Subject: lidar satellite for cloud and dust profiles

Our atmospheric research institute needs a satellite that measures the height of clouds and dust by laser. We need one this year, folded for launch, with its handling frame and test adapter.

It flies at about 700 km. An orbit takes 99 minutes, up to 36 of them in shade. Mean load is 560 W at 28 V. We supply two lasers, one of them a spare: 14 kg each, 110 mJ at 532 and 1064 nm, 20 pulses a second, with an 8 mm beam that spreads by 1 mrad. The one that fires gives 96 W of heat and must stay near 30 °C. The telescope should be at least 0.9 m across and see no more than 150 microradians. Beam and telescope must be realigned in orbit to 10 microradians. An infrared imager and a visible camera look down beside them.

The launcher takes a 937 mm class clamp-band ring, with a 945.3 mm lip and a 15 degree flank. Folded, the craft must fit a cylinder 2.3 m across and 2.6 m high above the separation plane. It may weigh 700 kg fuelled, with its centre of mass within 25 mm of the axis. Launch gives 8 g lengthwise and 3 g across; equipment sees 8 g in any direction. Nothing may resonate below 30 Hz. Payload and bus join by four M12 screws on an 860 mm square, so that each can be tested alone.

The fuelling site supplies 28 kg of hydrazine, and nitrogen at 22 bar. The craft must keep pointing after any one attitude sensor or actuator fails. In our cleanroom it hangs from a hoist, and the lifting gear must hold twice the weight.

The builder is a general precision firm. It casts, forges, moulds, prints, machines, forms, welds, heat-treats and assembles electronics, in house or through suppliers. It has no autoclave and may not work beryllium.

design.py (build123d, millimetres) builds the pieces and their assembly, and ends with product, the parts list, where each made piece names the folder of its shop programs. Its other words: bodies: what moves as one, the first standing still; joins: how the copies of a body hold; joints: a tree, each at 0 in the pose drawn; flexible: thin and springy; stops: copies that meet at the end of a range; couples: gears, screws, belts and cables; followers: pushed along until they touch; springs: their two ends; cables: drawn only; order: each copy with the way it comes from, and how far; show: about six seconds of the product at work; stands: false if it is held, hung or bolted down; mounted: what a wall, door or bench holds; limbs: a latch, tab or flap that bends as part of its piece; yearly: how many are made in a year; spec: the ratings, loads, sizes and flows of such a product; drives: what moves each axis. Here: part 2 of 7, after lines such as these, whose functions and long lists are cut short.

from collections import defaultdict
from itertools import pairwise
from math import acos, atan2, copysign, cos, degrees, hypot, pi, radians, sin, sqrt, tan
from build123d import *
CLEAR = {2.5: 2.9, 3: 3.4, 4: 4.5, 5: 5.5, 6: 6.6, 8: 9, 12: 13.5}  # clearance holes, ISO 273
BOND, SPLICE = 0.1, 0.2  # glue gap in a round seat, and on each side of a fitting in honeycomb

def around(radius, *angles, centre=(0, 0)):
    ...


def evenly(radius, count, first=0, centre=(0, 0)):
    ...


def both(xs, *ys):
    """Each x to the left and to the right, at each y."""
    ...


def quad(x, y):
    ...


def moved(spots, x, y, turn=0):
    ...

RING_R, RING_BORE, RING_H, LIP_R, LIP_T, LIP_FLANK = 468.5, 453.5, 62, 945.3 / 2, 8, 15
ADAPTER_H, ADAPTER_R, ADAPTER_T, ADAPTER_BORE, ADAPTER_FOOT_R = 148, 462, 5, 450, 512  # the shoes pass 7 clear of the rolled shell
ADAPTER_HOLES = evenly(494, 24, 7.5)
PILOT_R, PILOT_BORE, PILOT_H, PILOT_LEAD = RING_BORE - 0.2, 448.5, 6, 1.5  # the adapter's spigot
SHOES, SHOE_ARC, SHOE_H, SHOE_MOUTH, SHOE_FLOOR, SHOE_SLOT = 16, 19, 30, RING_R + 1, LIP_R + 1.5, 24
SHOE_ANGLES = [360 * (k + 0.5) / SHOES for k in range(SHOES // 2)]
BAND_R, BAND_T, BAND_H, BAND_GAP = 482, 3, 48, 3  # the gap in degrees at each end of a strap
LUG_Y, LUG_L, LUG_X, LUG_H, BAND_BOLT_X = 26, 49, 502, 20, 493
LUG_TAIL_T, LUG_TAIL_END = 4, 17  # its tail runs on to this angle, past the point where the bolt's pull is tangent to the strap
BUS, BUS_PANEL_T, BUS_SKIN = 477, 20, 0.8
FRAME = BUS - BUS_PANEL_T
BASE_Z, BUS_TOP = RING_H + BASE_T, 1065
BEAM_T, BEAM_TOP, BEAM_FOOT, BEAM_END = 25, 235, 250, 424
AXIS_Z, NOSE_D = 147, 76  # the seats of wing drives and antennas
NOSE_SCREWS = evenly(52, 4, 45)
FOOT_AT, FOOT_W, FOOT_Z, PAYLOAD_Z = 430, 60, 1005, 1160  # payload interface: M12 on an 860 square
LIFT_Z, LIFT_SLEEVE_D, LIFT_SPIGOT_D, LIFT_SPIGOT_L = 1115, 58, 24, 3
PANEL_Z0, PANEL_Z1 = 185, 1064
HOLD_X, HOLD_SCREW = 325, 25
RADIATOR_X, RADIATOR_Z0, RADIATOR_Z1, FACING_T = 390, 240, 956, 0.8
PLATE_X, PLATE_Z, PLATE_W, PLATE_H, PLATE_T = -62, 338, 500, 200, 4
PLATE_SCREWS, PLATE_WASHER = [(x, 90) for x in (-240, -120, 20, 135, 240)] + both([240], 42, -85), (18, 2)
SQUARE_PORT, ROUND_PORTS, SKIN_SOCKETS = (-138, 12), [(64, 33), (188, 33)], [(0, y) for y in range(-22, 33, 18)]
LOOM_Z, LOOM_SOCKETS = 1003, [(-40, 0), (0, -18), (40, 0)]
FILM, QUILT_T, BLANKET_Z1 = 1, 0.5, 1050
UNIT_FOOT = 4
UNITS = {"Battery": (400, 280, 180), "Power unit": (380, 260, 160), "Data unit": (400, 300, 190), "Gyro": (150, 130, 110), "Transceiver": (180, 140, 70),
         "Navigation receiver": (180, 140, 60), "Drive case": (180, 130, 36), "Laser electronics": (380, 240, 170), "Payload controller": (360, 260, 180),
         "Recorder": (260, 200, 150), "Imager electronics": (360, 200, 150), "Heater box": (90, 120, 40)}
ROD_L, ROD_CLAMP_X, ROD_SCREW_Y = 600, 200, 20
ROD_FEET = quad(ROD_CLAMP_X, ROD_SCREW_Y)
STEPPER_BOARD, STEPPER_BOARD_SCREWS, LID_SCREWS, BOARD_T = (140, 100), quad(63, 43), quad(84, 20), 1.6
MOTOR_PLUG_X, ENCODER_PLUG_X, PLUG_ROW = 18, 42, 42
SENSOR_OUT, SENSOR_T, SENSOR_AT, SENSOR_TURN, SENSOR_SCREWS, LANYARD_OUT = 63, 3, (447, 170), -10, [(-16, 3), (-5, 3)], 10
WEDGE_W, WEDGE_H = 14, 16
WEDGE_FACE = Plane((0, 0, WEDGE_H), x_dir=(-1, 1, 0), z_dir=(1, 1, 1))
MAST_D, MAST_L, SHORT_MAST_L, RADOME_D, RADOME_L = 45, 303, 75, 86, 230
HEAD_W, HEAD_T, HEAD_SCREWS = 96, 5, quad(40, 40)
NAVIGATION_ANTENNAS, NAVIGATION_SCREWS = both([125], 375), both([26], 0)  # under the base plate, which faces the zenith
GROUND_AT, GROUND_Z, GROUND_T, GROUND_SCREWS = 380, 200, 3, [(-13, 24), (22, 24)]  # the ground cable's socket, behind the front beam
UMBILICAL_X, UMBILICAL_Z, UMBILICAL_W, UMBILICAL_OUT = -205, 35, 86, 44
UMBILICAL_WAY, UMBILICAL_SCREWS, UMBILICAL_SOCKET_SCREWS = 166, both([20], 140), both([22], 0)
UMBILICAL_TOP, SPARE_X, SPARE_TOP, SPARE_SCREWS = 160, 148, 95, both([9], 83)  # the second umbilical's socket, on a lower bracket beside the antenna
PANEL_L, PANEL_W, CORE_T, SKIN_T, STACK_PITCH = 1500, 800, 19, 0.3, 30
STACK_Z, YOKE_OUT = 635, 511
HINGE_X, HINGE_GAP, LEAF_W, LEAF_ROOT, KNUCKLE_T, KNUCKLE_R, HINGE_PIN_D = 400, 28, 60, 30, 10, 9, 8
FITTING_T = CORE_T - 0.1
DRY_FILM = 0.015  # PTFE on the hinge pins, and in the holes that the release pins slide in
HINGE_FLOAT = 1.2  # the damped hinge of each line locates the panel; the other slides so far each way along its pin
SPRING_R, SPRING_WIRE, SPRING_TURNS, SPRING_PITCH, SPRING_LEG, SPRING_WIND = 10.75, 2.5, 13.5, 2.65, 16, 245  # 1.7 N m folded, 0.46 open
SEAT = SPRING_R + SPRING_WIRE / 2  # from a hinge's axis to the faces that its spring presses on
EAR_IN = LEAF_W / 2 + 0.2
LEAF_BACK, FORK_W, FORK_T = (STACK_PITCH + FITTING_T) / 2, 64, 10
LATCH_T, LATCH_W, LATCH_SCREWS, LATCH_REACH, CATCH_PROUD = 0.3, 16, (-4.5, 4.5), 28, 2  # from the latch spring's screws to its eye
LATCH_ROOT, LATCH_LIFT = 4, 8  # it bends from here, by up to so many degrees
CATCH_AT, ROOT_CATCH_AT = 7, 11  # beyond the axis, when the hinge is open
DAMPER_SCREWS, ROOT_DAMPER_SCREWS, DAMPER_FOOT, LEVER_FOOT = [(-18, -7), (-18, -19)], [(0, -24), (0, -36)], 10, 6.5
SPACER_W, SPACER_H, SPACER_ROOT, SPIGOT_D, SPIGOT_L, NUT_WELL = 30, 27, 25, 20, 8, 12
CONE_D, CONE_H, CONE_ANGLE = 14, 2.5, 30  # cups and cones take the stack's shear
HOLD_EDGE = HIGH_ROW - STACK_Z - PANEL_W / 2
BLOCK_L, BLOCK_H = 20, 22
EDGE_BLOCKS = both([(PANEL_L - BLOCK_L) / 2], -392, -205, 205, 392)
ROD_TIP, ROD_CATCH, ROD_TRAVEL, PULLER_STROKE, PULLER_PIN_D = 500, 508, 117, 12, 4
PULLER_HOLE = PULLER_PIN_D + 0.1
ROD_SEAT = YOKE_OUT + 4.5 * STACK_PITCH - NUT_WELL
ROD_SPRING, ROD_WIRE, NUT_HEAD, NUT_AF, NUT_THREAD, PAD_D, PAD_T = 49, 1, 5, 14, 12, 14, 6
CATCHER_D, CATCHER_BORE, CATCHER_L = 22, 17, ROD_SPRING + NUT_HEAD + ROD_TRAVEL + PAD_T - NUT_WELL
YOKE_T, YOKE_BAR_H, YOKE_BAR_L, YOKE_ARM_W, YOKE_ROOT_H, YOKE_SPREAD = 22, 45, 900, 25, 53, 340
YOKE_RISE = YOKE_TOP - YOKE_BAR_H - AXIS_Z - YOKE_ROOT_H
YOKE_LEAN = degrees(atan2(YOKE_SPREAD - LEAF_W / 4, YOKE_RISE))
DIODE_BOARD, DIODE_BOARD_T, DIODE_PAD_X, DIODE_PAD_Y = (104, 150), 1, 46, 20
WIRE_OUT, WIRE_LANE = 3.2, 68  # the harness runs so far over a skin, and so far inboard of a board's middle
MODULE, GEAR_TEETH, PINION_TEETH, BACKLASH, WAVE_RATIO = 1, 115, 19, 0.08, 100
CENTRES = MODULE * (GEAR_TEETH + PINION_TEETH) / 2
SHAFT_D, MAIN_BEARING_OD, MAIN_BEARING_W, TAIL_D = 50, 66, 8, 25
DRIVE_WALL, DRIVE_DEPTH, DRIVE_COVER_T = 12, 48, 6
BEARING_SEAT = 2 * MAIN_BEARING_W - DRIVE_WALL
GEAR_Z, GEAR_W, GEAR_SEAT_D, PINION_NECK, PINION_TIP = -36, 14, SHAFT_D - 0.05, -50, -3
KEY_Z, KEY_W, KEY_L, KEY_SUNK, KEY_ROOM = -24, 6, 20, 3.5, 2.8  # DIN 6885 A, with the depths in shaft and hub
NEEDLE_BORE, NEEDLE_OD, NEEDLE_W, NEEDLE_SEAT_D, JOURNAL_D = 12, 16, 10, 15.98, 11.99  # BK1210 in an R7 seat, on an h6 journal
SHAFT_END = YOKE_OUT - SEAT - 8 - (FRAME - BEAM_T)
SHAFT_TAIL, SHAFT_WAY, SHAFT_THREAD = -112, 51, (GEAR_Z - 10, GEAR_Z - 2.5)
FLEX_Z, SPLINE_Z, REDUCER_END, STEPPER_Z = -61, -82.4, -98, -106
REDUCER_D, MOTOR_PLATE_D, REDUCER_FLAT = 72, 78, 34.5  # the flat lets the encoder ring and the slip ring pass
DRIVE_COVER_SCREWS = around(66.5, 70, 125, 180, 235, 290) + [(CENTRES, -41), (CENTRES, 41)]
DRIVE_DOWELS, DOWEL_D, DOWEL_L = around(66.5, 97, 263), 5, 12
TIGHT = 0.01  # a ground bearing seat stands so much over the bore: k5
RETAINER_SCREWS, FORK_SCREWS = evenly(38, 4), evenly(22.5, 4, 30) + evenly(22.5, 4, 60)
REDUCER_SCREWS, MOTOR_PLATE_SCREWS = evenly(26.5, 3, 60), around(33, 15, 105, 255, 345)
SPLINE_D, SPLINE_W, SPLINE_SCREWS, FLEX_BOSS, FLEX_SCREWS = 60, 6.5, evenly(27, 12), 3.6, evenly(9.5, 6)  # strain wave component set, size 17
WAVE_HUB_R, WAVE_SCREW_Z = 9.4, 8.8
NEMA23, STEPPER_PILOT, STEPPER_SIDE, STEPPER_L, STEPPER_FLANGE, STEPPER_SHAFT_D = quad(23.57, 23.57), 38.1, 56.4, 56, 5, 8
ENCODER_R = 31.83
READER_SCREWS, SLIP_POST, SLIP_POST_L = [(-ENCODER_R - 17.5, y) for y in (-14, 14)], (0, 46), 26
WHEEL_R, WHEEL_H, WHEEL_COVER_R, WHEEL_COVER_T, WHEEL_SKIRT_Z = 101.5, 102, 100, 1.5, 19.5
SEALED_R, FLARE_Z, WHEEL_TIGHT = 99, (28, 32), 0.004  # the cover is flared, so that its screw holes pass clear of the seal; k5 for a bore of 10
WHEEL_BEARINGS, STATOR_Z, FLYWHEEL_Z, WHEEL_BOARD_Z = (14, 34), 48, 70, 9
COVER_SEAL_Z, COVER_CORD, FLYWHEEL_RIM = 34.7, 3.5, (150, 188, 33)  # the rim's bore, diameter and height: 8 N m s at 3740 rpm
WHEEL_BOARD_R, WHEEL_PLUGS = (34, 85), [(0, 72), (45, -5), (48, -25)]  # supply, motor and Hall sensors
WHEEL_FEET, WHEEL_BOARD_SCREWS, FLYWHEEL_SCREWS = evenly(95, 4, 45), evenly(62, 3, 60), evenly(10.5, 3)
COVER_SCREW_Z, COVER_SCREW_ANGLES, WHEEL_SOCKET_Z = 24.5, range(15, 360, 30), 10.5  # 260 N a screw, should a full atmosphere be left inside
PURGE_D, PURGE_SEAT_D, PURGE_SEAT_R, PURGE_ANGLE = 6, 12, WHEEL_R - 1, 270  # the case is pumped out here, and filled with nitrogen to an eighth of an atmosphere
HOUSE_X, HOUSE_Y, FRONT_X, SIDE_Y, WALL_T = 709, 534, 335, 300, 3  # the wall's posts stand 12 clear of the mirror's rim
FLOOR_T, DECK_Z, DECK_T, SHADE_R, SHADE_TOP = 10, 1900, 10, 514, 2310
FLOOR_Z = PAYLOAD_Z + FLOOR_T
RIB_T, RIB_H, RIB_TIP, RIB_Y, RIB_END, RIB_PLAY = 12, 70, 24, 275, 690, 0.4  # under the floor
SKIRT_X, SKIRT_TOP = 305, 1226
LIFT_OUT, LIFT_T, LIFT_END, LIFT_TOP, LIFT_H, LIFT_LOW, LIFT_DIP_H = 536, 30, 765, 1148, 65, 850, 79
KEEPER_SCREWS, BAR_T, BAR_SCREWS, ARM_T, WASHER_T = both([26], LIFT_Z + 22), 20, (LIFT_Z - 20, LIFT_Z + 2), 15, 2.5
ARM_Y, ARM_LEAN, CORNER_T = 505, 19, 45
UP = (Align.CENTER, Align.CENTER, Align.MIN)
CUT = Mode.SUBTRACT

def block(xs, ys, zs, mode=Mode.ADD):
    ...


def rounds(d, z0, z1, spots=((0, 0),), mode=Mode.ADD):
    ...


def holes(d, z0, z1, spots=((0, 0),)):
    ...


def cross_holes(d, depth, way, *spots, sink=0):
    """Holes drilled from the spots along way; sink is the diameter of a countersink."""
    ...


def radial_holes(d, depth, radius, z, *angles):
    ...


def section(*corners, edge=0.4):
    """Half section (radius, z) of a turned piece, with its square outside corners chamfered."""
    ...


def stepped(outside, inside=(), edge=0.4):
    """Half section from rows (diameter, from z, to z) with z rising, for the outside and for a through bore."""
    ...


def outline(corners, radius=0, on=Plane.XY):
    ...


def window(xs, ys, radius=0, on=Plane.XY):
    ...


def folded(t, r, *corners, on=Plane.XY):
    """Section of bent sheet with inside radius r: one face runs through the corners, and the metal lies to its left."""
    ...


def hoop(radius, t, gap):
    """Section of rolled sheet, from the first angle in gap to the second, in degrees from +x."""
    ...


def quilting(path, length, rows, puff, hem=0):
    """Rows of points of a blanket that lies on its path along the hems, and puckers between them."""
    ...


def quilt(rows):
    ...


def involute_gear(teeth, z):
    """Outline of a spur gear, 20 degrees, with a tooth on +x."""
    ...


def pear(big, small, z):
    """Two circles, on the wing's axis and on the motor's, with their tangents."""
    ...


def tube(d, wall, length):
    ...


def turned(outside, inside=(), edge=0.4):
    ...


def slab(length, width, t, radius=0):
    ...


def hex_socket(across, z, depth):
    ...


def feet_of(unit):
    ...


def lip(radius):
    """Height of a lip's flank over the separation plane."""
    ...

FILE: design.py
def make_ported_plate():
    with BuildPart() as plate:
        extrude(window((-PLATE_W / 2, PLATE_W / 2), (-PLATE_H / 2, PLATE_H / 2), 4), PLATE_T)
        holes(CLEAR[5], 0, PLATE_T, PLATE_SCREWS)
        holes(30, 0, PLATE_T, ROUND_PORTS)
        for x, y in moved(SKIN_SOCKETS, *SQUARE_PORT):
            extrude(window((x - 22, x + 22), (y - 6, y + 6), 3), PLATE_T, mode=CUT)
    return plate.part


def make_square_bezel():
    with BuildPart() as bezel:
        extrude(window((-48, 48), (-51, 51), 14), 10)
        extrude(window((-40, 40), (-43, 43), 8), 10, mode=CUT)
    return bezel.part


def make_round_bezel():
    return turned([(62, 0, 8)], [(52, 0, 8)])


def make_skin_socket():  # D-subminiature, shell size B
    with BuildPart() as socket:
        extrude(window((-28, 28), (-8, 8), 2), 1.5)
        extrude(window((-21, 21), (-5, 5), 3, Plane.XY.offset(-10)), 18)
        extrude(window((-19, 19), (-3.5, 3.5), 2, Plane.XY.offset(5)), 3, mode=CUT)
    return socket.part


def make_arming_plug(length):  # circular connector with its shorting plug
    with BuildPart() as plug:
        revolve(stepped([(29.8, -16, 0), (44, 0, 3), (34, 3, 18), (24, 18, length)], edge=0.8), Axis.Z)
        with Locations((0, 0, 11)), PolarLocations(17.5, 12):
            Box(2, 2.5, 12, mode=CUT)
    return plug.part


def make_loom_plate():
    with BuildPart() as plate:
        extrude(window((-98, 98), (-46, 56), 4), 3)
        holes(20, 0, 3, LOOM_SOCKETS)
    return plate.part


def make_loom_plug():
    return turned([(19.8, -14, 0), (30, 0, 3), (25, 3, 18), (19, 18, 26)])


def make_torque_rod():  # a wound core in two clamps, with a screw to each side of it
    with BuildPart() as rod:
        with Locations(Location((0, 0, 20), (0, 90, 0))):
            Cylinder(13, ROD_L)
        with Locations(*both([ROD_CLAMP_X], 0)):
            Box(24, 2 * ROD_SCREW_Y + 12, 36, align=UP)
        holes(CLEAR[5], 0, 36, ROD_FEET)
    return rod.part


def make_drive_case():
    length, width, height = UNITS["Drive case"]
    with BuildPart() as case:
        block((-length / 2 - 16, length / 2 + 16), (-width / 2, width / 2), (0, UNIT_FOOT))
        block((-length / 2, length / 2), (-width / 2, width / 2), (0, height))
        extrude(window((12 - length / 2, length / 2 - 12), (4 - width / 2, width / 2 - 4), 6, Plane.XY.offset(UNIT_FOOT)), height, mode=CUT)
        rounds(7, UNIT_FOOT, 10, STEPPER_BOARD_SCREWS)
        holes(3, 2, 10, STEPPER_BOARD_SCREWS)
        holes(3, height - 9, height, LID_SCREWS)
        holes(CLEAR[5], 0, UNIT_FOOT, feet_of("Drive case"))
    return case.part


def make_drive_lid():
    length, width, _ = UNITS["Drive case"]
    with BuildPart() as lid:
        Box(length, width, 2, align=UP)
        holes(CLEAR[3], 0, 2, LID_SCREWS)
        for y in (-PLUG_ROW, PLUG_ROW):  # over the board's sockets
            extrude(window((-52, 52), (y - 9, y + 9), 4), 2, mode=CUT)
    return lid.part


def make_stepper_board():
    with BuildPart() as board:
        Box(*STEPPER_BOARD, BOARD_T, align=UP)
        holes(3.2, 0, BOARD_T, STEPPER_BOARD_SCREWS)
    return board.part


BORDER = (BUS - RADIATOR_X - 1) / sqrt(2)
CORNER_QUILT = quilting([(k * BORDER / 9, -abs(k) * BORDER / 9) for k in (-9, -7, -4.5, -2, 0, 2, 4.5, 7, 9)], BLANKET_Z1 - PANEL_Z0, 24, 14)
BAND_QUILT = quilting([(x, 0) for x in (-53, -43, -22, 0, 22, 43, 53)], 288, 9, 13, hem=1)
COLLAR_PATH, COLLAR_END = [(x, 0) for x in (-45, -35, -18, 0, 18, 35, 45)], (RIB_Y + RIB_T / 2 + 1, FOOT_AT + FOOT_W / 2)  # it is parted at the floor's ribs
COLLAR_QUILT = quilting(COLLAR_PATH, 2 * RIB_Y - RIB_T - 2, 12, 12)
COLLAR_END_QUILT = quilting(COLLAR_PATH, COLLAR_END[1] - COLLAR_END[0], 4, 12)
SKIRT_DROP = HOUSE_Y + FILM - BUS - QUILT_T
SKIRT_QUILT = quilting([(BUS_TOP - PAYLOAD_Z + k * (PAYLOAD_Z - BUS_TOP) / 5, SKIRT_DROP * (k / 5 - 1)) for k in range(5)]
                       + [(x, 0) for x in (0, 20, 40, 56, SKIRT_TOP - PAYLOAD_Z)], 2 * SKIRT_X, 16, 16, hem=1)
TAB_QUILT = quilting([(x, 0) for x in (-26, -16, -6, 6, 16, 26)], 100, 5, 6)
FLANK_QUILT = quilting([(x, 0) for x in (-200, -185, -130, -65, 0, 65, 130, 185, 200)], DECK_Z - FLOOR_Z - 6, 12, 20, hem=1)
HEM_HALF, SHORT_HEM_L = 18, 130
FOIL_QUILT, SHORT_FOIL_QUILT = (quilting([(x, 0) for x in (-HEM_HALF, -12, -4, 4, 12, HEM_HALF)], length, rows, 4) for length, rows in ((540, 24), (SHORT_HEM_L, 6)))


def make_corner_blanket():
    return quilt(CORNER_QUILT)


def make_band_blanket():
    return quilt(BAND_QUILT)


def make_collar_blanket():
    return quilt(COLLAR_QUILT)


def make_foot_blanket():
    return quilt(COLLAR_END_QUILT)


def make_skirt_blanket():
    return quilt(SKIRT_QUILT)


def make_tab_blanket():
    return quilt(TAB_QUILT)


def make_flank_blanket():
    return quilt(FLANK_QUILT)


def make_foil_hem():
    return quilt(FOIL_QUILT)


def make_short_hem():
    return quilt(SHORT_FOIL_QUILT)


def make_button(d):  # holds a blanket down
    return turned([(d, 0, 2), (d / 3, 2, 4)], edge=0)


def make_streamer(width, length):  # remove before flight
    half = width / 2
    with BuildPart() as tag:
        extrude(outline([(-half, 8 - length), (half, 8 - length), (half, 0), (half - 6, 8), (6 - half, 8), (-half, 0)]), 1)
    return tag.part


def make_lanyard(drop):  # taped to a cover, and sewn to the streamer so far under the tape
    with BuildPart() as cord:
        rounds(12, 0, 0.5)
        rounds(1.6, 0, LANYARD_OUT + 1)
        with Locations(Location((0, 0, LANYARD_OUT), (90, 0, 0))):
            Cylinder(0.75, drop + 8, align=UP)
    return cord.part


def make_grommet(d, length):
    return turned([(d + 6, -2, 0), (d - BOND, 0, length)], [(d - 3, -2, length)], edge=0.5)


def make_ground_plug():
    with BuildPart() as plug:
        revolve(stepped([(20, 0, 30), (36, 30, 70), (40, 70, 90)], edge=1), Axis.Z)
        holes(30, 79, 90)
    return plug.part


def make_ground_socket():
    return turned([(30, -18, 0), (40, 0, 3), (24, 3, 26)])


def make_ground_bracket():
    reach = FRAME - BEAM_T - GROUND_AT
    with BuildPart() as bracket:
        extrude(folded(GROUND_T, 3, (34, 0), (0, 0), (0, -reach - 26), on=Plane.YZ), 30, both=True)
        holes(CLEAR[4], -GROUND_T, 0, GROUND_SCREWS)
        cross_holes(30.5, GROUND_T, (0, 1, 0), (0, 0, -reach))
    return bracket.part


# ---------------------------------------------------------------- antennas, umbilical and sun sensors
def make_antenna_foot():
    with BuildPart() as foot:
        revolve(stepped([(124, -10, 0), (NOSE_D - 0.1, 0, BEAM_T + 6)], [(36, -10, 0), (MAST_D + BOND, 0, BEAM_T + 6)]), Axis.Z)
        holes(6, -10, 0, NOSE_SCREWS)
    return foot.part


def make_mast(length):
    return tube(MAST_D, 2, length)


def make_mast_flange():
    with BuildPart() as flange:
        add(slab(HEAD_W, HEAD_W, HEAD_T, 8))
        rounds(MAST_D - 4 - BOND, -20, 0)
        holes(18, -20, HEAD_T)
        holes(4, 0, HEAD_T, HEAD_SCREWS)
    return flange.part


def make_antenna_head():
    with BuildPart() as head:
        add(slab(HEAD_W, HEAD_W, HEAD_T, 8))
        rounds(RADOME_D - 4 - BOND, HEAD_T, HEAD_T + 8)
        holes(18, 0, HEAD_T + 8)
        holes(CLEAR[4], 0, HEAD_T, HEAD_SCREWS)
    return head.part


def make_navigation_antenna():  # a patch on a stem, which brings it to the ring's mouth
    with BuildPart() as patch:
        revolve(stepped([(66, 0, 7), (30, 7, 42), (66, 42, 56)], edge=1), Axis.Z)
        holes(4, 0, 7, NAVIGATION_SCREWS)
    return patch.part


def make_radome():
    return tube(RADOME_D, 2, RADOME_L)


def make_helix():  # printed on a tube
    return turned([(60, 0, 4), (44, 4, 200)], [(12, 0, 4), (41, 4, 200)], edge=0)


def make_antenna_cap():  # taped on
    grip = (RADOME_D + BOND) / 2
    with BuildPart() as cap:
        revolve(section((grip, -20), (46, -20), (46, 4), (38, 65), (0, 65), (0, 62), (35.4, 62), (grip - 1.5, 0), (grip, 0), edge=0), Axis.Z)
    return cap.part


def make_umbilical_bracket(top=UMBILICAL_TOP, screws=UMBILICAL_SCREWS):
    half, deep = UMBILICAL_W / 2, 72
    with BuildPart() as bracket:
        extrude(folded(2, 2, (-half, deep), (-half, 0), (half, 0), (half, deep), on=Plane.XZ.offset(-top)), top - UMBILICAL_Z)
        extrude(outline([(UMBILICAL_Z + 25, deep), (top, 14), (top, deep)], on=Plane.YZ), half, both=True, mode=CUT)
        holes(CLEAR[5], 0, 2, screws)
    return bracket.part


def make_umbilical_shelf():
    with BuildPart() as shelf:
        block((2 - UMBILICAL_W / 2, UMBILICAL_W / 2 - 2), (-28, UMBILICAL_OUT - 6), (0, 4))
        holes(26, 0, 4)
        holes(3, 0, 4, UMBILICAL_SOCKET_SCREWS)
    return shelf.part


def make_umbilical_socket():
    with BuildPart() as socket:
        revolve(stepped([(24, -18, 0), (26, 0, 30), (18, 30, 90)]), Axis.Z)
        block((-27, 27), (-14, 14), (0, 2))
        holes(CLEAR[3], 0, 2, UMBILICAL_SOCKET_SCREWS)
    return socket.part


def make_umbilical_lead():
    with BuildPart() as lead:
        revolve(stepped([(30, -232, -222), (38, -222, -200), (28, -200, -182), (19, -182, -45), (25, -45, -22), (33, -22, 0)], edge=0.8), Axis.Z)
        holes(24, -11, 0)
    return lead.part


def make_dust_cap():
    with BuildPart() as cap:
        revolve(stepped([(38, -16, -13), (33, -13, 0)]), Axis.Z)
        holes(29.92, -10, 0)
    return cap.part


def make_socket_cap():
    with BuildPart() as cap:
        revolve(stepped([(30, -18, 0)], edge=0.8), Axis.Z)
        holes(24, -16, 0)
    return cap.part


def make_sensor_bracket():
    with BuildPart() as bracket:
        extrude(folded(SENSOR_T, 3, (-82, SENSOR_OUT), (-10, SENSOR_OUT), (-10, 0), (10, 0), on=Plane.YZ.offset(-22)), 68)
        holes(4, SENSOR_OUT, SENSOR_OUT + SENSOR_T, [(x, y) for x in (11, 24, 37) for y in range(-74, -20, 12)])
        holes(CLEAR[4], 0, SENSOR_T, SENSOR_SCREWS)
    return bracket.part


def make_sensor_wedge():
    with BuildPart() as wedge:
        Box(WEDGE_W, WEDGE_W, 2 * WEDGE_H, align=UP)
        split(bisect_by=WEDGE_FACE, keep=Keep.BOTTOM)
    return wedge.part


def make_sun_sensor():
    return turned([(19, 0, 4), (16, 4, 14), (19, 14, 22)], edge=0.8)


# ---------------------------------------------------------------- test adapter and clamp band
def make_adapter_shell():
    return tube(2 * ADAPTER_R, ADAPTER_T, ADAPTER_H - 2 * LIP_T)


def make_adapter_lip():  # its face, its flank and the spigot that centres the launcher ring are machined after welding
    top = LIP_T + PILOT_H
    with BuildPart() as ring:
        revolve(section((PILOT_BORE, 0), (RING_R, 0), (LIP_R, LIP_T - lip(LIP_R)), (LIP_R, LIP_T), (PILOT_R, LIP_T),
                        (PILOT_R, top - PILOT_LEAD), (PILOT_R - PILOT_LEAD, top), (PILOT_BORE, top), edge=0), Axis.Z)
    return ring.part


def make_adapter_flange():
    with BuildPart() as flange:
        add(tube(2 * ADAPTER_FOOT_R, ADAPTER_FOOT_R - ADAPTER_BORE, LIP_T))
        holes(11, 0, LIP_T, ADAPTER_HOLES)
    return flange.part


def make_band_strap():
    with BuildPart() as strap:
        extrude(hoop(BAND_R, BAND_T, (BAND_GAP, 180 - BAND_GAP)), BAND_H / 2, both=True)
        with BuildSketch(*[Plane.YZ.rotated((0, 0, angle)).offset(BAND_R - 1) for angle in SHOE_ANGLES]):  # the strap slides over its shoes
            SlotOverall(SHOE_SLOT, CLEAR[4])
        extrude(amount=BAND_T + 2, mode=CUT)
    return strap.part


def make_band_shoe():  # its flanks wedge the two lips together, and its floor stays clear of their rims
    half = [(SHOE_FLOOR, lip(SHOE_FLOOR)), (SHOE_MOUTH, lip(SHOE_MOUTH)), (SHOE_MOUTH, SHOE_H / 2), (BAND_R, SHOE_H / 2)]
    with BuildPart() as shoe:
        revolve(outline(half + [(r, -z) for r, z in half[::-1]], on=Plane.XZ.rotated((0, 0, -SHOE_ARC / 2))), Axis.Z, SHOE_ARC)
        radial_holes(4, 10, BAND_R, 0, 0)
    return shoe.part


def make_band_lug():  # welded along both sides; its heel bears on the last shoe, so that the strap is only pulled
    with BuildPart() as lug:
        extrude(hoop(BAND_R + BAND_T, LUG_TAIL_T, (2 * BAND_GAP, LUG_TAIL_END)), LUG_H / 2, both=True)
        block((BAND_R - 5, LUG_X), (LUG_Y, LUG_Y + LUG_L), (-LUG_H / 2, LUG_H / 2))
        Cylinder(BAND_R + BAND_T, 2 * LUG_H, mode=CUT)
        fillet(lug.edges().filter_by(Axis.Z).sort_by_distance((BAND_R, LUG_Y + LUG_L, 0))[0], 3.2)
        cross_holes(CLEAR[8], LUG_L, (0, 1, 0), (BAND_BOLT_X, LUG_Y, 0))
        radial_holes(CLEAR[8], LUG_TAIL_T + 1, BAND_R + BAND_T + LUG_TAIL_T, 0, SHOE_ANGLES[0])  # round the head of the last shoe's screw
    return lug.part


# ---------------------------------------------------------------- handling frame
def make_lifting_beam():
    under, dip = LIFT_TOP - LIFT_H, LIFT_LOW + LIFT_DIP_H
    knee, elbow = 325, 392  # where the 45 degree cranks leave the upper and the lower edge
    bends = {(knee, LIFT_TOP): 150, (knee - LIFT_TOP + dip, dip): 40, (elbow, under): 25, (elbow - under + LIFT_LOW, LIFT_LOW): 110}
    (a, b, c, d) = bends
    half = [d, c, (LIFT_END, under), (LIFT_END, LIFT_TOP), a, b]
    with BuildPart() as beam:
        with BuildSketch() as web:
            Polygon(*half, *[(-x, y) for x, y in half[::-1]], align=None)
            for (x, y), radius in bends.items():
                fillet([web.vertices().sort_by_distance((way * x, y, 0))[0] for way in (-1, 1)], radius)
        extrude(amount=LIFT_T)
        with BuildSketch(Plane.XY.offset(LIFT_T)):
            with Locations((0, LIFT_LOW + LIFT_DIP_H / 2)):
                SlotOverall(234, 60)
            with Locations(Location((246, 1003), 45), Location((-246, 1003), -45)):
                SlotOverall(250, 62)
        extrude(amount=-12, mode=CUT)
        holes(CLEAR[12], 0, LIFT_T, both([FOOT_AT], LIFT_Z))
        holes(28, LIFT_T - 16, LIFT_T, both([FOOT_AT], LIFT_Z))
        holes(LIFT_SPIGOT_D, 0, LIFT_SPIGOT_L + 0.5, both([FOOT_AT], LIFT_Z))
        for way in (-1, 1):
            holes(4, LIFT_T - 12, LIFT_T, moved(KEEPER_SCREWS, way * FOOT_AT, 0))
            cross_holes(8, 24, (-way, 0, 0), *[(way * LIFT_END, y, LIFT_T / 2) for y in BAR_SCREWS])
    return beam.part


def make_sleeve(d, length):  # round an M12 bolt
    return turned([(d, 0, length)], [(CLEAR[12], 0, length)])


def make_lifting_sleeve():
    length, spigot = LIFT_OUT - FOOT_AT - FOOT_W / 2, LIFT_SPIGOT_D - 0.05
    return turned([(spigot, -LIFT_SPIGOT_L, 0), (LIFT_SLEEVE_D, 0, length), (spigot, length, length + LIFT_SPIGOT_L)], [(CLEAR[12], -LIFT_SPIGOT_L, length + LIFT_SPIGOT_L)])


def make_keeper():  # keeps the lifting bolt from backing out
    with BuildPart() as keeper:
        block((-35, 35), (LIFT_Z + 6, LIFT_TOP - 1), (0, 3))
        holes(CLEAR[4], 0, 3, KEEPER_SCREWS)
    return keeper.part


def make_side_bar():
    with BuildPart() as bar:
        block((-LIFT_OUT - LIFT_T, LIFT_OUT + LIFT_T), (LIFT_TOP - LIFT_H, LIFT_TOP), (0, BAR_T))
        holes(CLEAR[8], 0, BAR_T, both([LIFT_OUT + LIFT_T / 2], *BAR_SCREWS))
        holes(12, 0, BAR_T, both([ARM_Y], LIFT_Z))
    return bar.part


def make_corner_block():
    middle = LIFT_TOP - LIFT_H / 2
    with BuildPart() as corner:
        Box(50, LIFT_H, CORNER_T, align=UP)
        holes(CLEAR[8], 0, CORNER_T, [(0, y - middle) for y in BAR_SCREWS])
        holes(15, CORNER_T - 15, CORNER_T, [(0, y - middle) for y in BAR_SCREWS])
        cross_holes(12, 18, (0, -1, 0), (0, LIFT_H / 2, CORNER_T / 2))
    return corner.part


def make_lifting_arm(eyes):
    (waist, widest), (length, _) = eyes[0], eyes[-1]
    side = [(-30, 44), (waist, widest / 2 + 14), (length, 22), (length + 22, 12)]
    with BuildPart() as arm:
        extrude(outline([(x, -y) for x, y in side] + side[::-1], 10), ARM_T)
        for x, d in [(0, CLEAR[12]), *eyes]:
            holes(d, 0, ARM_T, [(x, 0)])
    return arm.part


# ---------------------------------------------------------------- wings
def make_panel_skin():
    return slab(PANEL_L, PANEL_W, SKIN_T)


def make_panel_core(hinged_edges):  # honeycomb, notched for its fittings; the open cells show at the short edges
    with BuildPart() as core:
        with BuildSketch():
            Rectangle(PANEL_L, PANEL_W)
            with Locations(*both([HINGE_X], *[way * PANEL_W / 2 for way in hinged_edges])):
                Rectangle(LEAF_W + 2 * SPLICE, 2 * LEAF_ROOT, mode=CUT)
            with Locations(*quad(HOLD_X, PANEL_W / 2)):
                Rectangle(SPACER_W + 2 * SPLICE, 2 * SPACER_ROOT, mode=CUT)
            with Locations(*EDGE_BLOCKS):
                Rectangle(BLOCK_L, BLOCK_H + 2 * SPLICE, mode=CUT)
            with Locations(*both([PANEL_L / 2], *[y for y in range(-360, 361, 18) if abs(abs(y) - 205) > 18])):
                Rectangle(5, 5, rotation=45, mode=CUT)
        extrude(amount=CORE_T / 2, both=True)
    return core.part


def make_cells():  # strings of silicon cells under cover glass
    with BuildPart() as cells:
        Box(PANEL_L - 60, PANEL_W - 30, 0.6, align=UP)
        with Locations((0, 0, 0.6)):
            with GridLocations(120, 1, 11, 1):
                Box(4, PANEL_W, 0.6, mode=CUT)
            with GridLocations(1, 128, 1, 5):
                Box(PANEL_L, 4, 0.6, mode=CUT)
    return cells.part


def make_diode_board():
    return slab(*DIODE_BOARD, DIODE_BOARD_T)


def make_edge_block():  # snubber, bonded into a panel's short edge
    with BuildPart() as snubber:
        Box(BLOCK_L, BLOCK_H, FITTING_T)
        cross_holes(9, 12, (-1, 0, 0), (BLOCK_L / 2, 0, 0))
    return snubber.part


def make_bumper():
    return slab(12, 32, 10, 2)

def make_cable_clip():
    with BuildPart() as clip:
        add(slab(16, 12, 6.5, 2))
        block((-2, 2), (-6, 6), (WIRE_OUT - 2, WIRE_OUT + 2), CUT)
    return clip.part


def make_hinge_leaf():  # turns about z; its face at y = 0 meets the other leaf's when the wing is flat
    back, front = -LEAF_BACK, -(STACK_PITCH - FITTING_T) / 2
    foot = -HINGE_GAP - LEAF_ROOT
    with BuildPart() as leaf:
        with BuildSketch() as body:
            Polygon((back, foot), (front, foot), (front, -HINGE_GAP), (-SEAT, -SPRING_LEG - 4), (-SEAT, 0), (back, 0), align=None)
            fillet(body.vertices().sort_by_distance((-SEAT, -SPRING_LEG - 4, 0))[0], 8)
        extrude(amount=LEAF_W / 2, both=True)
        with BuildSketch(Plane.XY.offset(-LEAF_W / 2)) as knuckle:
            Circle(KNUCKLE_R)
            Polygon((back, 0), (back, -HINGE_GAP), (front, -HINGE_GAP), around(KNUCKLE_R, -30)[0], (0, 0), align=None)
            fillet(knuckle.vertices().sort_by_distance((-KNUCKLE_R, 0, 0))[0], 3)
        extrude(amount=KNUCKLE_T)
        holes(HINGE_PIN_D, -LEAF_W / 2, LEAF_W / 2)
        holes(12, -LEAF_W / 2, LEAF_W / 2, [(-STACK_PITCH / 2, -HINGE_GAP - LEAF_ROOT / 2)])  # lightens the root
        cross_holes(DOWEL_D, LEAF_BACK - SEAT, (1, 0, 0), (back, -CATCH_AT, 0))
        cross_holes(3, 9, (1, 0, 0), *[(back, CATCH_AT - LATCH_REACH, z) for z in LATCH_SCREWS])
        for way in (-1, 1):
            holes(3, way * (LEAF_W / 2 - 9), way * LEAF_W / 2, DAMPER_SCREWS)
    return leaf.part


def make_latch_spring():  # rides over a dowel as the hinge opens, and drops on it at the stop
    with BuildPart() as strip:
        extrude(window((-LATCH_ROOT, LATCH_REACH + 7), (-LATCH_W / 2, LATCH_W / 2), 2), LATCH_T)
        holes(CLEAR[3], 0, LATCH_T, [(0, y) for y in LATCH_SCREWS])
        with BuildSketch(), Locations((LATCH_REACH, 0)):  # the eye is a slot along the hinge's axis
            SlotCenterToCenter(2 * HINGE_FLOAT, DOWEL_D + 0.4, rotation=90)
        extrude(amount=LATCH_T, mode=CUT)
    return strip.part


def make_damper_case():  # a vane in silicone oil, on the hinge's axis
    with BuildPart() as case:
        revolve(stepped([(30, LEVER_FOOT + 0.5, 35)], edge=1), Axis.Z)
        extrude(window((-23, -13), (-23, -3), 2), DAMPER_FOOT)
        holes(8.1, LEVER_FOOT, 20.1)
        holes(CLEAR[3], 0, DAMPER_FOOT, DAMPER_SCREWS)
    return case.part


def make_damper_lever(screws, drop=0):  # its foot reaches down by drop
    (x, near), (_, far) = screws
    with BuildPart() as lever:
        rounds(8, 3.5, 20)
        rounds(22, 3.5, LEVER_FOOT)
        block((min(x - 5, 0), x + 5), (near - 4, 0), (3.5, LEVER_FOOT))
        block((x - 5, x + 5), (far - 4, near + 4), (-drop, LEVER_FOOT))
        holes(CLEAR[3], -drop, LEVER_FOOT, screws)
    return lever.part


def hold_down_cone(z):
    """Half section of the cone that stands on a face of the stack."""
    r = CONE_D / 2 - 0.05
    return section((0, z), (r, z), (r - CONE_H * tan(radians(CONE_ANGLE)), z + CONE_H), (0, z + CONE_H), edge=0)


def make_hinge_pin(half, play=0):  # pressed into the first knuckle, with a groove for DIN 6799 size 6
    journal, end = HINGE_PIN_D - 0.05 - 2 * DRY_FILM, half + play
    return turned([(12, -half - 3, -half), (HINGE_PIN_D + 0.03, -half, KNUCKLE_T - half - 1), (journal, KNUCKLE_T - half, end + 0.1),
                   (6, end + 0.1, end + 0.9), (journal, end + 0.9, end + 3)], edge=0)


def make_arbor(play=0):
    half = (LEAF_W - play) / 2 - KNUCKLE_T - 0.1
    return turned([(17, -half, half)], [(HINGE_PIN_D + 0.2, -half, half)])


def make_hinge_spring():
    half = SPRING_TURNS * SPRING_PITCH / 2
    with BuildPart() as spring:
        rounds(2 * SEAT, -half - SPRING_WIRE / 2, half + SPRING_WIRE / 2)
        holes(2 * (SEAT - SPRING_WIRE), -half - SPRING_WIRE, half + SPRING_WIRE)
        with Locations(*[Location((way * SPRING_R, 0, way * half), (90, 0, 0)) for way in (-1, 1)]):
            Cylinder(SPRING_WIRE / 2 - 0.01, SPRING_LEG, align=UP)
    return spring.part


def make_spacer(tip=False):  # hold-down spacer; its tongue is bonded into a panel's long edge. The outermost has M20 x 1 for the catcher
    with BuildPart() as spacer:
        block((-SPACER_W / 2, SPACER_W / 2), (-HOLD_EDGE, SPACER_H - HOLD_EDGE), (-STACK_PITCH / 2, STACK_PITCH / 2))
        block((-SPACER_W / 2, SPACER_W / 2), (-HOLD_EDGE - SPACER_ROOT, -HOLD_EDGE), (-FITTING_T / 2, FITTING_T / 2))
        if tip:
            holes(SPIGOT_D, STACK_PITCH / 2 - NUT_WELL, STACK_PITCH / 2)
        else:
            revolve(hold_down_cone(STACK_PITCH / 2), Axis.Z)
        holes(8.5, -STACK_PITCH / 2, STACK_PITCH / 2 + CONE_H)
        with Locations((0, 0, -STACK_PITCH / 2)):
            Cone(CONE_D / 2, 0, CONE_D / 2 / tan(radians(CONE_ANGLE)), align=UP, mode=CUT)
    return spacer.part


def make_hold_down_base():
    top = YOKE_OUT + STACK_PITCH / 2 - BUS
    with BuildPart() as base:
        block((-HOLD_SCREW - 9, HOLD_SCREW + 9), (-14, 14), (0, 10))
        block((-SPACER_W / 2, SPACER_W / 2), (-14, 14), (0, top))
        holes(CLEAR[5], 0, 10, both([HOLD_SCREW], 0))
        revolve(hold_down_cone(top), Axis.Z)
        holes(8.2, 0, top + CONE_H)
        cross_holes(10, 14, (0, -1, 0), (0, 14, ROD_CATCH - BUS))
        cross_holes(PULLER_HOLE, 28, (0, -1, 0), (0, 14, ROD_CATCH - BUS))
    return base.part


def make_puller_case():  # pyrotechnic pin puller, M10 nose
    with BuildPart() as case:
        revolve(stepped([(10, -8, 0), (17, 0, 26), (11, 26, 34)]), Axis.Z)
        holes(PULLER_PIN_D + 0.05, -8, 2)
        holes(8.1, 2, 6 + PULLER_STROKE)
    return case.part


def make_puller_pin():
    return turned([(PULLER_PIN_D, -21, 2), (8, 2, 6)], edge=0.3)


def make_tie_rod():  # M8 at its outer end
    length = ROD_SEAT + ROD_SPRING + NUT_HEAD - ROD_TIP
    with BuildPart() as rod:
        revolve(stepped([(8, 0, length)], edge=0.9), Axis.Z)
        cross_holes(PULLER_HOLE, 8, (0, -1, 0), (0, 4, ROD_CATCH - ROD_TIP))
    return rod.part


def make_sleeve_nut():  # tightened to 2.5 kN, it clamps the stack; its head takes the spring. Bronze doesn't gall on the rod
    top = ROD_SPRING + NUT_HEAD
    with BuildPart() as nut:
        revolve(stepped([(12, 0, ROD_SPRING)], [(8.5, 0, top - NUT_THREAD), (8, top - NUT_THREAD, ROD_SPRING)], edge=0), Axis.Z)
        extrude(hex_socket(NUT_AF, ROD_SPRING, 0), NUT_HEAD)
        holes(8, top - NUT_THREAD, top)
    return nut.part


def make_rod_spring():
    return tube(15, ROD_WIRE, ROD_SPRING)


def make_catcher_tube():  # M20 x 1: it comes off for the nut to be set
    bore, crest, neck, outside, top = CATCHER_BORE / 2, SPIGOT_D / 2, SPIGOT_D / 2 - 0.7, CATCHER_D / 2, CATCHER_L + 3
    with BuildPart() as barrel:
        revolve(section((bore, -SPIGOT_L), (neck, -SPIGOT_L), (crest, 0.7 - SPIGOT_L), (crest, -2), (neck, -2), (neck, 0), (outside, 0), (outside, top), (bore, top), edge=0), Axis.Z)
    return barrel.part


def make_catcher_cap():
    return turned([(CATCHER_BORE - 0.1, 0, 3), (CATCHER_D, 3, 5)], [(6, 0, 5)], edge=0.3)


def make_catcher_pad():  # stops the flying rod, with room to bulge in the tube
    return tube(PAD_D, 4, PAD_T)


def make_yoke_bar():
    with BuildPart() as bar:
        block((-YOKE_BAR_L / 2, YOKE_BAR_L / 2), (-YOKE_BAR_H, 0), (-YOKE_T / 2, YOKE_T / 2))
        block((-YOKE_BAR_L / 2, YOKE_BAR_L / 2), (1.5 - YOKE_BAR_H, -1.5), (-CORE_T / 2, CORE_T / 2), CUT)
        with BuildSketch(Plane.XZ.offset(-1)):
            with Locations(*both([HINGE_X], 0)):
                SlotCenterToCenter(LEAF_W, CORE_T)
        extrude(amount=3, mode=CUT)
    return bar.part


YOKE_ARM_L = hypot(YOKE_SPREAD - LEAF_W / 4, YOKE_RISE)


def make_yoke_arm():  # mitred at both ends
    half, mitre = YOKE_ARM_W / 2, YOKE_ARM_W / 2 * tan(radians(YOKE_LEAN))
    with BuildPart() as arm:
        extrude(outline([(-half, -mitre), (half, mitre), (half, YOKE_ARM_L + mitre), (-half, YOKE_ARM_L - mitre)]), YOKE_T / 2, both=True)
        block((2 - half, half - 2), (-half, YOKE_ARM_L + half), (2 - YOKE_T / 2, YOKE_T / 2 - 2), CUT)
    return arm.part


def make_yoke_root():  # turns about x; its heel meets the fork when the yoke stands out square, and its back then lies under the latch
    inner, outer, back = -YOKE_T / 2, SEAT + 5, FORK_W / 2
    with BuildPart() as root:
        extrude(outline([(YOKE_ROOT_H, inner), (YOKE_ROOT_H, outer), (22, back), (0, back), (-SEAT, 20), (-SEAT, 3), (-10, -5), (-4, inner)], on=Plane.YZ), LEAF_W / 2, both=True)
        gap = (KNUCKLE_T - LEAF_W / 2, LEAF_W / 2 - KNUCKLE_T)
        extrude(window(gap, (-30, SPRING_LEG + 12), 8, Plane.XY.offset(inner)), SEAT - inner, mode=CUT)
        extrude(window(gap, (-30, 4), 8, Plane.XY.offset(SEAT)), back, mode=CUT)
        cross_holes(HINGE_PIN_D, LEAF_W, (-1, 0, 0), (LEAF_W / 2, 0, 0))
        holes(DOWEL_D, SEAT, back, [(0, ROOT_CATCH_AT)])
        cross_holes(3, 8.5, (-1, 0, 0), *[(LEAF_W / 2, -y, x) for x, y in ROOT_DAMPER_SCREWS])
    return root.part


def make_root_fork():  # on the end of the drive's shaft
    ear = EAR_IN + KNUCKLE_T
    with BuildPart() as fork:
        extrude(window((-ear, ear), (-FORK_W / 2, FORK_W / 2), 8, Plane.XY.offset(-2)), FORK_T)
        for way in (-1, 1):
            block((way * EAR_IN, way * ear), (-11, 11), (8, 18 + SEAT))
        holes(54.05, -2, 0)
        holes(CLEAR[4], 0, 8, FORK_SCREWS)
        holes(8, 3.8, 8, FORK_SCREWS)
        cross_holes(HINGE_PIN_D, 2 * ear, (-1, 0, 0), (ear, 0, 8 + SEAT))
        cross_holes(3, 9, (-1, 0, 0), *[(ear, -y, 8 + SEAT + x) for x, y in DAMPER_SCREWS])
        cross_holes(3, 9, (0, 1, 0), *[(x, -FORK_W / 2, 8 + SEAT + ROOT_CATCH_AT - LATCH_REACH) for x in LATCH_SCREWS])
    return fork.part


# ---------------------------------------------------------------- wing drive
def make_drive_housing():
    with BuildPart() as housing:
        extrude(pear(72, 42, -DRIVE_DEPTH), DRIVE_DEPTH)
        extrude(pear(61, 32, -DRIVE_DEPTH), DRIVE_DEPTH - DRIVE_WALL, mode=CUT)
        rounds(NOSE_D - 0.1, 0, BEARING_SEAT + 4)
        holes(MAIN_BEARING_OD, -DRIVE_WALL, BEARING_SEAT)
        holes(61, BEARING_SEAT, BEARING_SEAT + 4)
        holes(NEEDLE_SEAT_D, -DRIVE_WALL, 0, [(CENTRES, 0)])
        holes(6, -DRIVE_WALL, 0, NOSE_SCREWS)
        holes(3, -DRIVE_WALL, 9 - DRIVE_WALL, RETAINER_SCREWS)
        holes(4, -DRIVE_DEPTH, 14 - DRIVE_DEPTH, DRIVE_COVER_SCREWS)
        holes(DOWEL_D, -DRIVE_DEPTH, 9 - DRIVE_DEPTH, DRIVE_DOWELS)
    return housing.part


def make_drive_cover():
    top, under = -DRIVE_DEPTH, -DRIVE_DEPTH - DRIVE_COVER_T
    with BuildPart() as cover:
        extrude(pear(72, 42, under), DRIVE_COVER_T)
        holes(TAIL_D + 0.6, under, top)  # a narrow gap keeps the grease in
        holes(42, under, top, [(CENTRES, 0)])
        holes(CLEAR[4], under, top, DRIVE_COVER_SCREWS + moved(REDUCER_SCREWS, CENTRES, 0))
        holes(DOWEL_D + 0.02, under, top, DRIVE_DOWELS)  # the dowels keep the gears' centres
        holes(3, under, top, READER_SCREWS)
        holes(4, under, top, [SLIP_POST])
    return cover.part


def make_drive_shaft():  # M48 x 1.5 for the nut
    with BuildPart() as shaft:
        revolve(stepped([(TAIL_D, SHAFT_TAIL, SHAFT_THREAD[0]), (48, *SHAFT_THREAD), (45, SHAFT_THREAD[1], GEAR_Z + 0.5), (GEAR_SEAT_D, GEAR_Z + 0.5, -DRIVE_WALL - 1),
                         (SHAFT_D + TIGHT, -DRIVE_WALL, BEARING_SEAT), (54, BEARING_SEAT, SHAFT_END)], [(15, SHAFT_TAIL, -10), (36, -10, SHAFT_END)], edge=1), Axis.Z)
        holes(4, SHAFT_END - 12, SHAFT_END, FORK_SCREWS)
        radial_holes(10, 12, 27, SHAFT_WAY, 180)  # for the wing's harness
        with BuildSketch(Plane.YZ.offset(SHAFT_D / 2 - KEY_SUNK)):
            with Locations((0, KEY_Z)):
                SlotOverall(KEY_L, KEY_W, rotation=90)
        extrude(amount=5, mode=CUT)
    return shaft.part


def make_main_gear():
    with BuildPart() as gear:
        extrude(involute_gear(GEAR_TEETH, GEAR_Z), GEAR_W)
        rounds(60, GEAR_Z + GEAR_W, -DRIVE_WALL)
        fillet(gear.edges().filter_by(GeomType.CIRCLE).sort_by(Axis.Z)[0], 1)
        holes(SHAFT_D, GEAR_Z, -DRIVE_WALL)
        block((0, SHAFT_D / 2 + KEY_ROOM), (-KEY_W / 2, KEY_W / 2), (GEAR_Z, -DRIVE_WALL), CUT)
        holes(16, GEAR_Z, GEAR_Z + GEAR_W, evenly(43, 6))
    return gear.part


def make_shaft_nut():  # M48 x 1.5, for a pin spanner; it preloads the bearings through the gear
    with BuildPart() as nut:
        revolve(stepped([(64, GEAR_Z - 9, GEAR_Z)], [(48, GEAR_Z - 9, GEAR_Z)]), Axis.Z)
        holes(3.5, GEAR_Z - 9, GEAR_Z, evenly(28, 4))
    return nut.part


def make_bearing_retainer():
    with BuildPart() as ring:
        add(tube(86, 12.5, 3))
        holes(CLEAR[3], 0, 3, RETAINER_SCREWS)
    return ring.part


def make_pinion():  # it runs between a ball bearing and a needle bearing
    with BuildPart() as pinion:
        revolve(stepped([(10.98, FLEX_Z - 2, FLEX_Z), (28, FLEX_Z, FLEX_Z + 3), (25 + TIGHT, FLEX_Z + 3, PINION_NECK), (16, PINION_NECK + 4.5, GEAR_Z),
                         (JOURNAL_D, GEAR_Z, PINION_TIP)]), Axis.Z)
        extrude(involute_gear(PINION_TEETH, GEAR_Z - 1), GEAR_W + 2)
        fillet(pinion.edges().filter_by(GeomType.CIRCLE).sort_by_distance((0, 0, GEAR_Z + GEAR_W))[0], 1)
        holes(4, FLEX_Z, FLEX_Z + 9, FLEX_SCREWS)
    return pinion.part


def reducer_flat():
    block((-MOTOR_PLATE_D, -REDUCER_FLAT), (-MOTOR_PLATE_D, MOTOR_PLATE_D), (STEPPER_Z, 0), CUT)


def make_reducer_housing():
    face = -DRIVE_DEPTH - DRIVE_COVER_T
    with BuildPart() as housing:
        revolve(stepped([(REDUCER_D, REDUCER_END, face), (41.95, face, -DRIVE_DEPTH)],
                        [(SPLINE_D + 0.02, REDUCER_END, SPLINE_Z), (45, SPLINE_Z, FLEX_Z + 3), (37, FLEX_Z + 3, FLEX_Z + 10), (33.5, FLEX_Z + 10, -DRIVE_DEPTH)], edge=0.3), Axis.Z)
        reducer_flat()
        holes(3, SPLINE_Z, SPLINE_Z + 9, SPLINE_SCREWS)
        holes(3, REDUCER_END, REDUCER_END + 11, MOTOR_PLATE_SCREWS)
        holes(4, face - 12, face, REDUCER_SCREWS)
    return housing.part


def make_motor_plate():  # NEMA 23 face
    with BuildPart() as plate:
        revolve(stepped([(MOTOR_PLATE_D, STEPPER_Z, REDUCER_END), (SPLINE_D - 0.04, REDUCER_END, REDUCER_END + 2)], [(STEPPER_PILOT + 0.05, STEPPER_Z, REDUCER_END + 2)]), Axis.Z)
        reducer_flat()
        holes(CLEAR[3], STEPPER_Z, REDUCER_END, MOTOR_PLATE_SCREWS)
        holes(4, STEPPER_Z, REDUCER_END, NEMA23)
    return plate.part


def make_circular_spline():
    with BuildPart() as ring:
        rounds(SPLINE_D, 0, SPLINE_W)
        holes(43.3, 0, SPLINE_W)
        holes(3.5, 0, SPLINE_W, SPLINE_SCREWS)
    return ring.part


def make_flexspline():
    low = SPLINE_Z - FLEX_Z
    with BuildPart() as cup:
        revolve(section((5.5, low), (13.6, low), (13.6, low + 0.2), (19.8, low + 0.2), (21.3, low + 1.7), (21.3, -0.4), (21.5, 0), (21.5, SPLINE_W),
                        (20.8, SPLINE_W), (20.8, low + 1.9), (19.6, low + 0.7), (13.6, low + 0.7), (13.6, low + FLEX_BOSS), (5.5, low + FLEX_BOSS), edge=0), Axis.Z)
        holes(CLEAR[4], low, low + FLEX_BOSS, FLEX_SCREWS)
    return cup.part


def make_wave_generator():  # with its thin ball bearing, bored for the stepper's shaft
    with BuildPart() as plug:
        revolve(stepped([(41.4, 0, 6.2), (2 * WAVE_HUB_R, 6.2, 11.1)], [(STEPPER_SHAFT_D, 0, 11.1)], edge=0.2), Axis.Z)
        radial_holes(3, WAVE_HUB_R, WAVE_HUB_R, WAVE_SCREW_Z, 0)
    return plug.part


def make_encoder_ring():
    with BuildPart() as ring:
        revolve(stepped([(2 * ENCODER_R, 0.5, 10.5), (39, 10.5, 18.5)], [(TAIL_D, 0.5, 18.5)]), Axis.Z)
        radial_holes(4, 10, 19.5, 14.5, 0)
    return ring.part


def make_encoder_reader():
    with BuildPart() as reader:
        extrude(window((-ENCODER_R - 25.5, -ENCODER_R - 0.5), (-17.5, 17.5), 1.5), 10)
        holes(CLEAR[3], 0, 10, READER_SCREWS)
    return reader.part


def make_slip_ring_rotor():
    with BuildPart() as rotor:
        add(tube(37, 6, 38))
        radial_holes(4, 8, 18.5, 3, 0)
    return rotor.part


def make_slip_ring_stator():  # its tab stops it turning
    with BuildPart() as stator:
        rounds(60, 6, 38)
        block((-7, 7), (-SLIP_POST[1] - 7, 0), (6, 8))
        holes(37.1, 6, 38)
        holes(CLEAR[4], 6, 8, [(0, -SLIP_POST[1])])
    return stator.part


def make_slip_ring_post():
    return turned([(9, 0, SLIP_POST_L)], [(CLEAR[4], 0, SLIP_POST_L)])


# ---------------------------------------------------------------- reaction wheel
def make_wheel_base():
    low, high = WHEEL_BEARINGS[0], WHEEL_BEARINGS[1] + 8
    seat, groove = 2 * SEALED_R - 0.6, (2 * SEALED_R - 1.6 * COVER_CORD, COVER_SEAL_Z - 2.3, COVER_SEAL_Z + 2.3)  # the cord is squeezed by a fifth
    with BuildPart() as base:
        revolve(stepped([(2 * WHEEL_R, 0, WHEEL_SKIRT_Z), (2 * WHEEL_COVER_R - 0.6, WHEEL_SKIRT_Z, FLARE_Z[0] - 0.5), (seat, FLARE_Z[0] - 0.5, groove[1]),
                         groove, (seat, groove[2], 40), (60, 40, STATOR_Z + 10)],
                        [(23, 0, low), (26, low, high), (47.2, high, STATOR_Z), (50.05, STATOR_Z, STATOR_Z + 10)]), Axis.Z)
        with BuildSketch(Plane.XY.offset(4)):
            Circle(88)
            Circle(31, mode=CUT)
        extrude(amount=40, mode=CUT)
        rounds(7, 4, WHEEL_BOARD_Z, WHEEL_BOARD_SCREWS)
        holes(3, 2, WHEEL_BOARD_Z, WHEEL_BOARD_SCREWS)
        holes(5, 0, 14, WHEEL_FEET)
        radial_holes(3, 9, WHEEL_COVER_R, COVER_SCREW_Z, *COVER_SCREW_ANGLES)
        radial_holes(12, 16, WHEEL_R, WHEEL_SOCKET_Z, 90)
        radial_holes(PURGE_D, 16, WHEEL_R, WHEEL_SOCKET_Z, PURGE_ANGLE)
        radial_holes(PURGE_SEAT_D, WHEEL_R - PURGE_SEAT_R, WHEEL_R, WHEEL_SOCKET_Z, PURGE_ANGLE)
    return base.part


WHEEL_ROOF = [(0, WHEEL_H - WHEEL_COVER_T), (28, WHEEL_H - WHEEL_COVER_T), (SEALED_R, 86), (SEALED_R, FLARE_Z[1]), (WHEEL_COVER_R, FLARE_Z[0]), (WHEEL_COVER_R, WHEEL_SKIRT_Z)]


def make_wheel_cover():
    with BuildPart() as cover:
        revolve(folded(WHEEL_COVER_T, 7, *WHEEL_ROOF, on=Plane.XZ), Axis.Z)
        radial_holes(CLEAR[3], 4, WHEEL_R + 1, COVER_SCREW_Z, *COVER_SCREW_ANGLES)
    return cover.part


def make_wheel_shaft():  # M8 for the nut; the lower bearing slides, so that the wave washer preloads the pair
    low, high = WHEEL_BEARINGS[0], WHEEL_BEARINGS[1] + 8
    with BuildPart() as shaft:
        revolve(stepped([(8, 3.5, low), (6.2, low, low + 2.5), (10 - TIGHT, low + 2.5, high - 10), (10 + WHEEL_TIGHT, high - 10, high), (14, high, STATOR_Z - 2),
                         (25.97, STATOR_Z - 2, STATOR_Z + 10), (30, STATOR_Z + 10, FLYWHEEL_Z), (11.98, FLYWHEEL_Z, FLYWHEEL_Z + 4)], edge=0.5), Axis.Z)
        holes(4, FLYWHEEL_Z - 11, FLYWHEEL_Z, FLYWHEEL_SCREWS)
    return shaft.part


def make_flywheel():  # six spokes, and 24 tapped holes for balancing screws
    top, (bore, outside, height) = FLYWHEEL_Z + 5, FLYWHEEL_RIM
    with BuildPart() as wheel:
        revolve(stepped([(outside, top - height, top)], [(bore, top - height, FLYWHEEL_Z), (12, FLYWHEEL_Z, top)]), Axis.Z)
        for k in range(6):
            extrude(outline(moved([(24, 0), (66, -25), (73, 0), (66, 25)], 0, 0, 60 * k + 30), 6, Plane.XY.offset(FLYWHEEL_Z)), 5, mode=CUT)
        holes(CLEAR[4], FLYWHEEL_Z, top, FLYWHEEL_SCREWS)
        holes(3, top - 8, top, evenly(87, 24))
    return wheel.part


def make_bearing_spacer():
    return turned([(25.9, 0, WHEEL_BEARINGS[1] - WHEEL_BEARINGS[0] - 8)], [(21.5, 0, WHEEL_BEARINGS[1] - WHEEL_BEARINGS[0] - 8)], edge=0.3)


def make_wheel_plug():
    r = (23 - BOND) / 2
    with BuildPart() as plug:
        revolve(section((0, 0), (r, 0), (r, 2), (r - 0.5, 2.5), (0, 2.5), edge=0), Axis.Z)
    return plug.part


def make_wheel_stator():  # laminations with their end windings and Hall sensors
    with BuildPart() as stator:
        revolve(stepped([(46.8, -4, 0), (50, 0, 8), (46.8, 8, 12)], [(37.6, -4, 0), (35, 0, 8), (37.6, 8, 12)], edge=0), Axis.Z)
        with Locations((0, 0, -4), (0, 0, 12)), PolarLocations(21, 18):
            Box(7, 0.8, 6, mode=CUT)
    return stator.part


def make_wheel_rotor():
    return turned([(33.8, -2, 10)], [(26, -2, 10)], edge=0)


def make_wheel_board():
    with BuildPart() as board:
        add(tube(2 * WHEEL_BOARD_R[1], WHEEL_BOARD_R[1] - WHEEL_BOARD_R[0], BOARD_T))
        holes(3.2, 0, BOARD_T, WHEEL_BOARD_SCREWS)
    return board.part


def make_wheel_socket():  # hermetic, M12 tail
    with BuildPart() as socket:
        revolve(stepped([(12, -12, 0), (17, 0, 4), (15, 4, 18)]), Axis.Z)
        holes(11, 10, 18)
    return socket.part
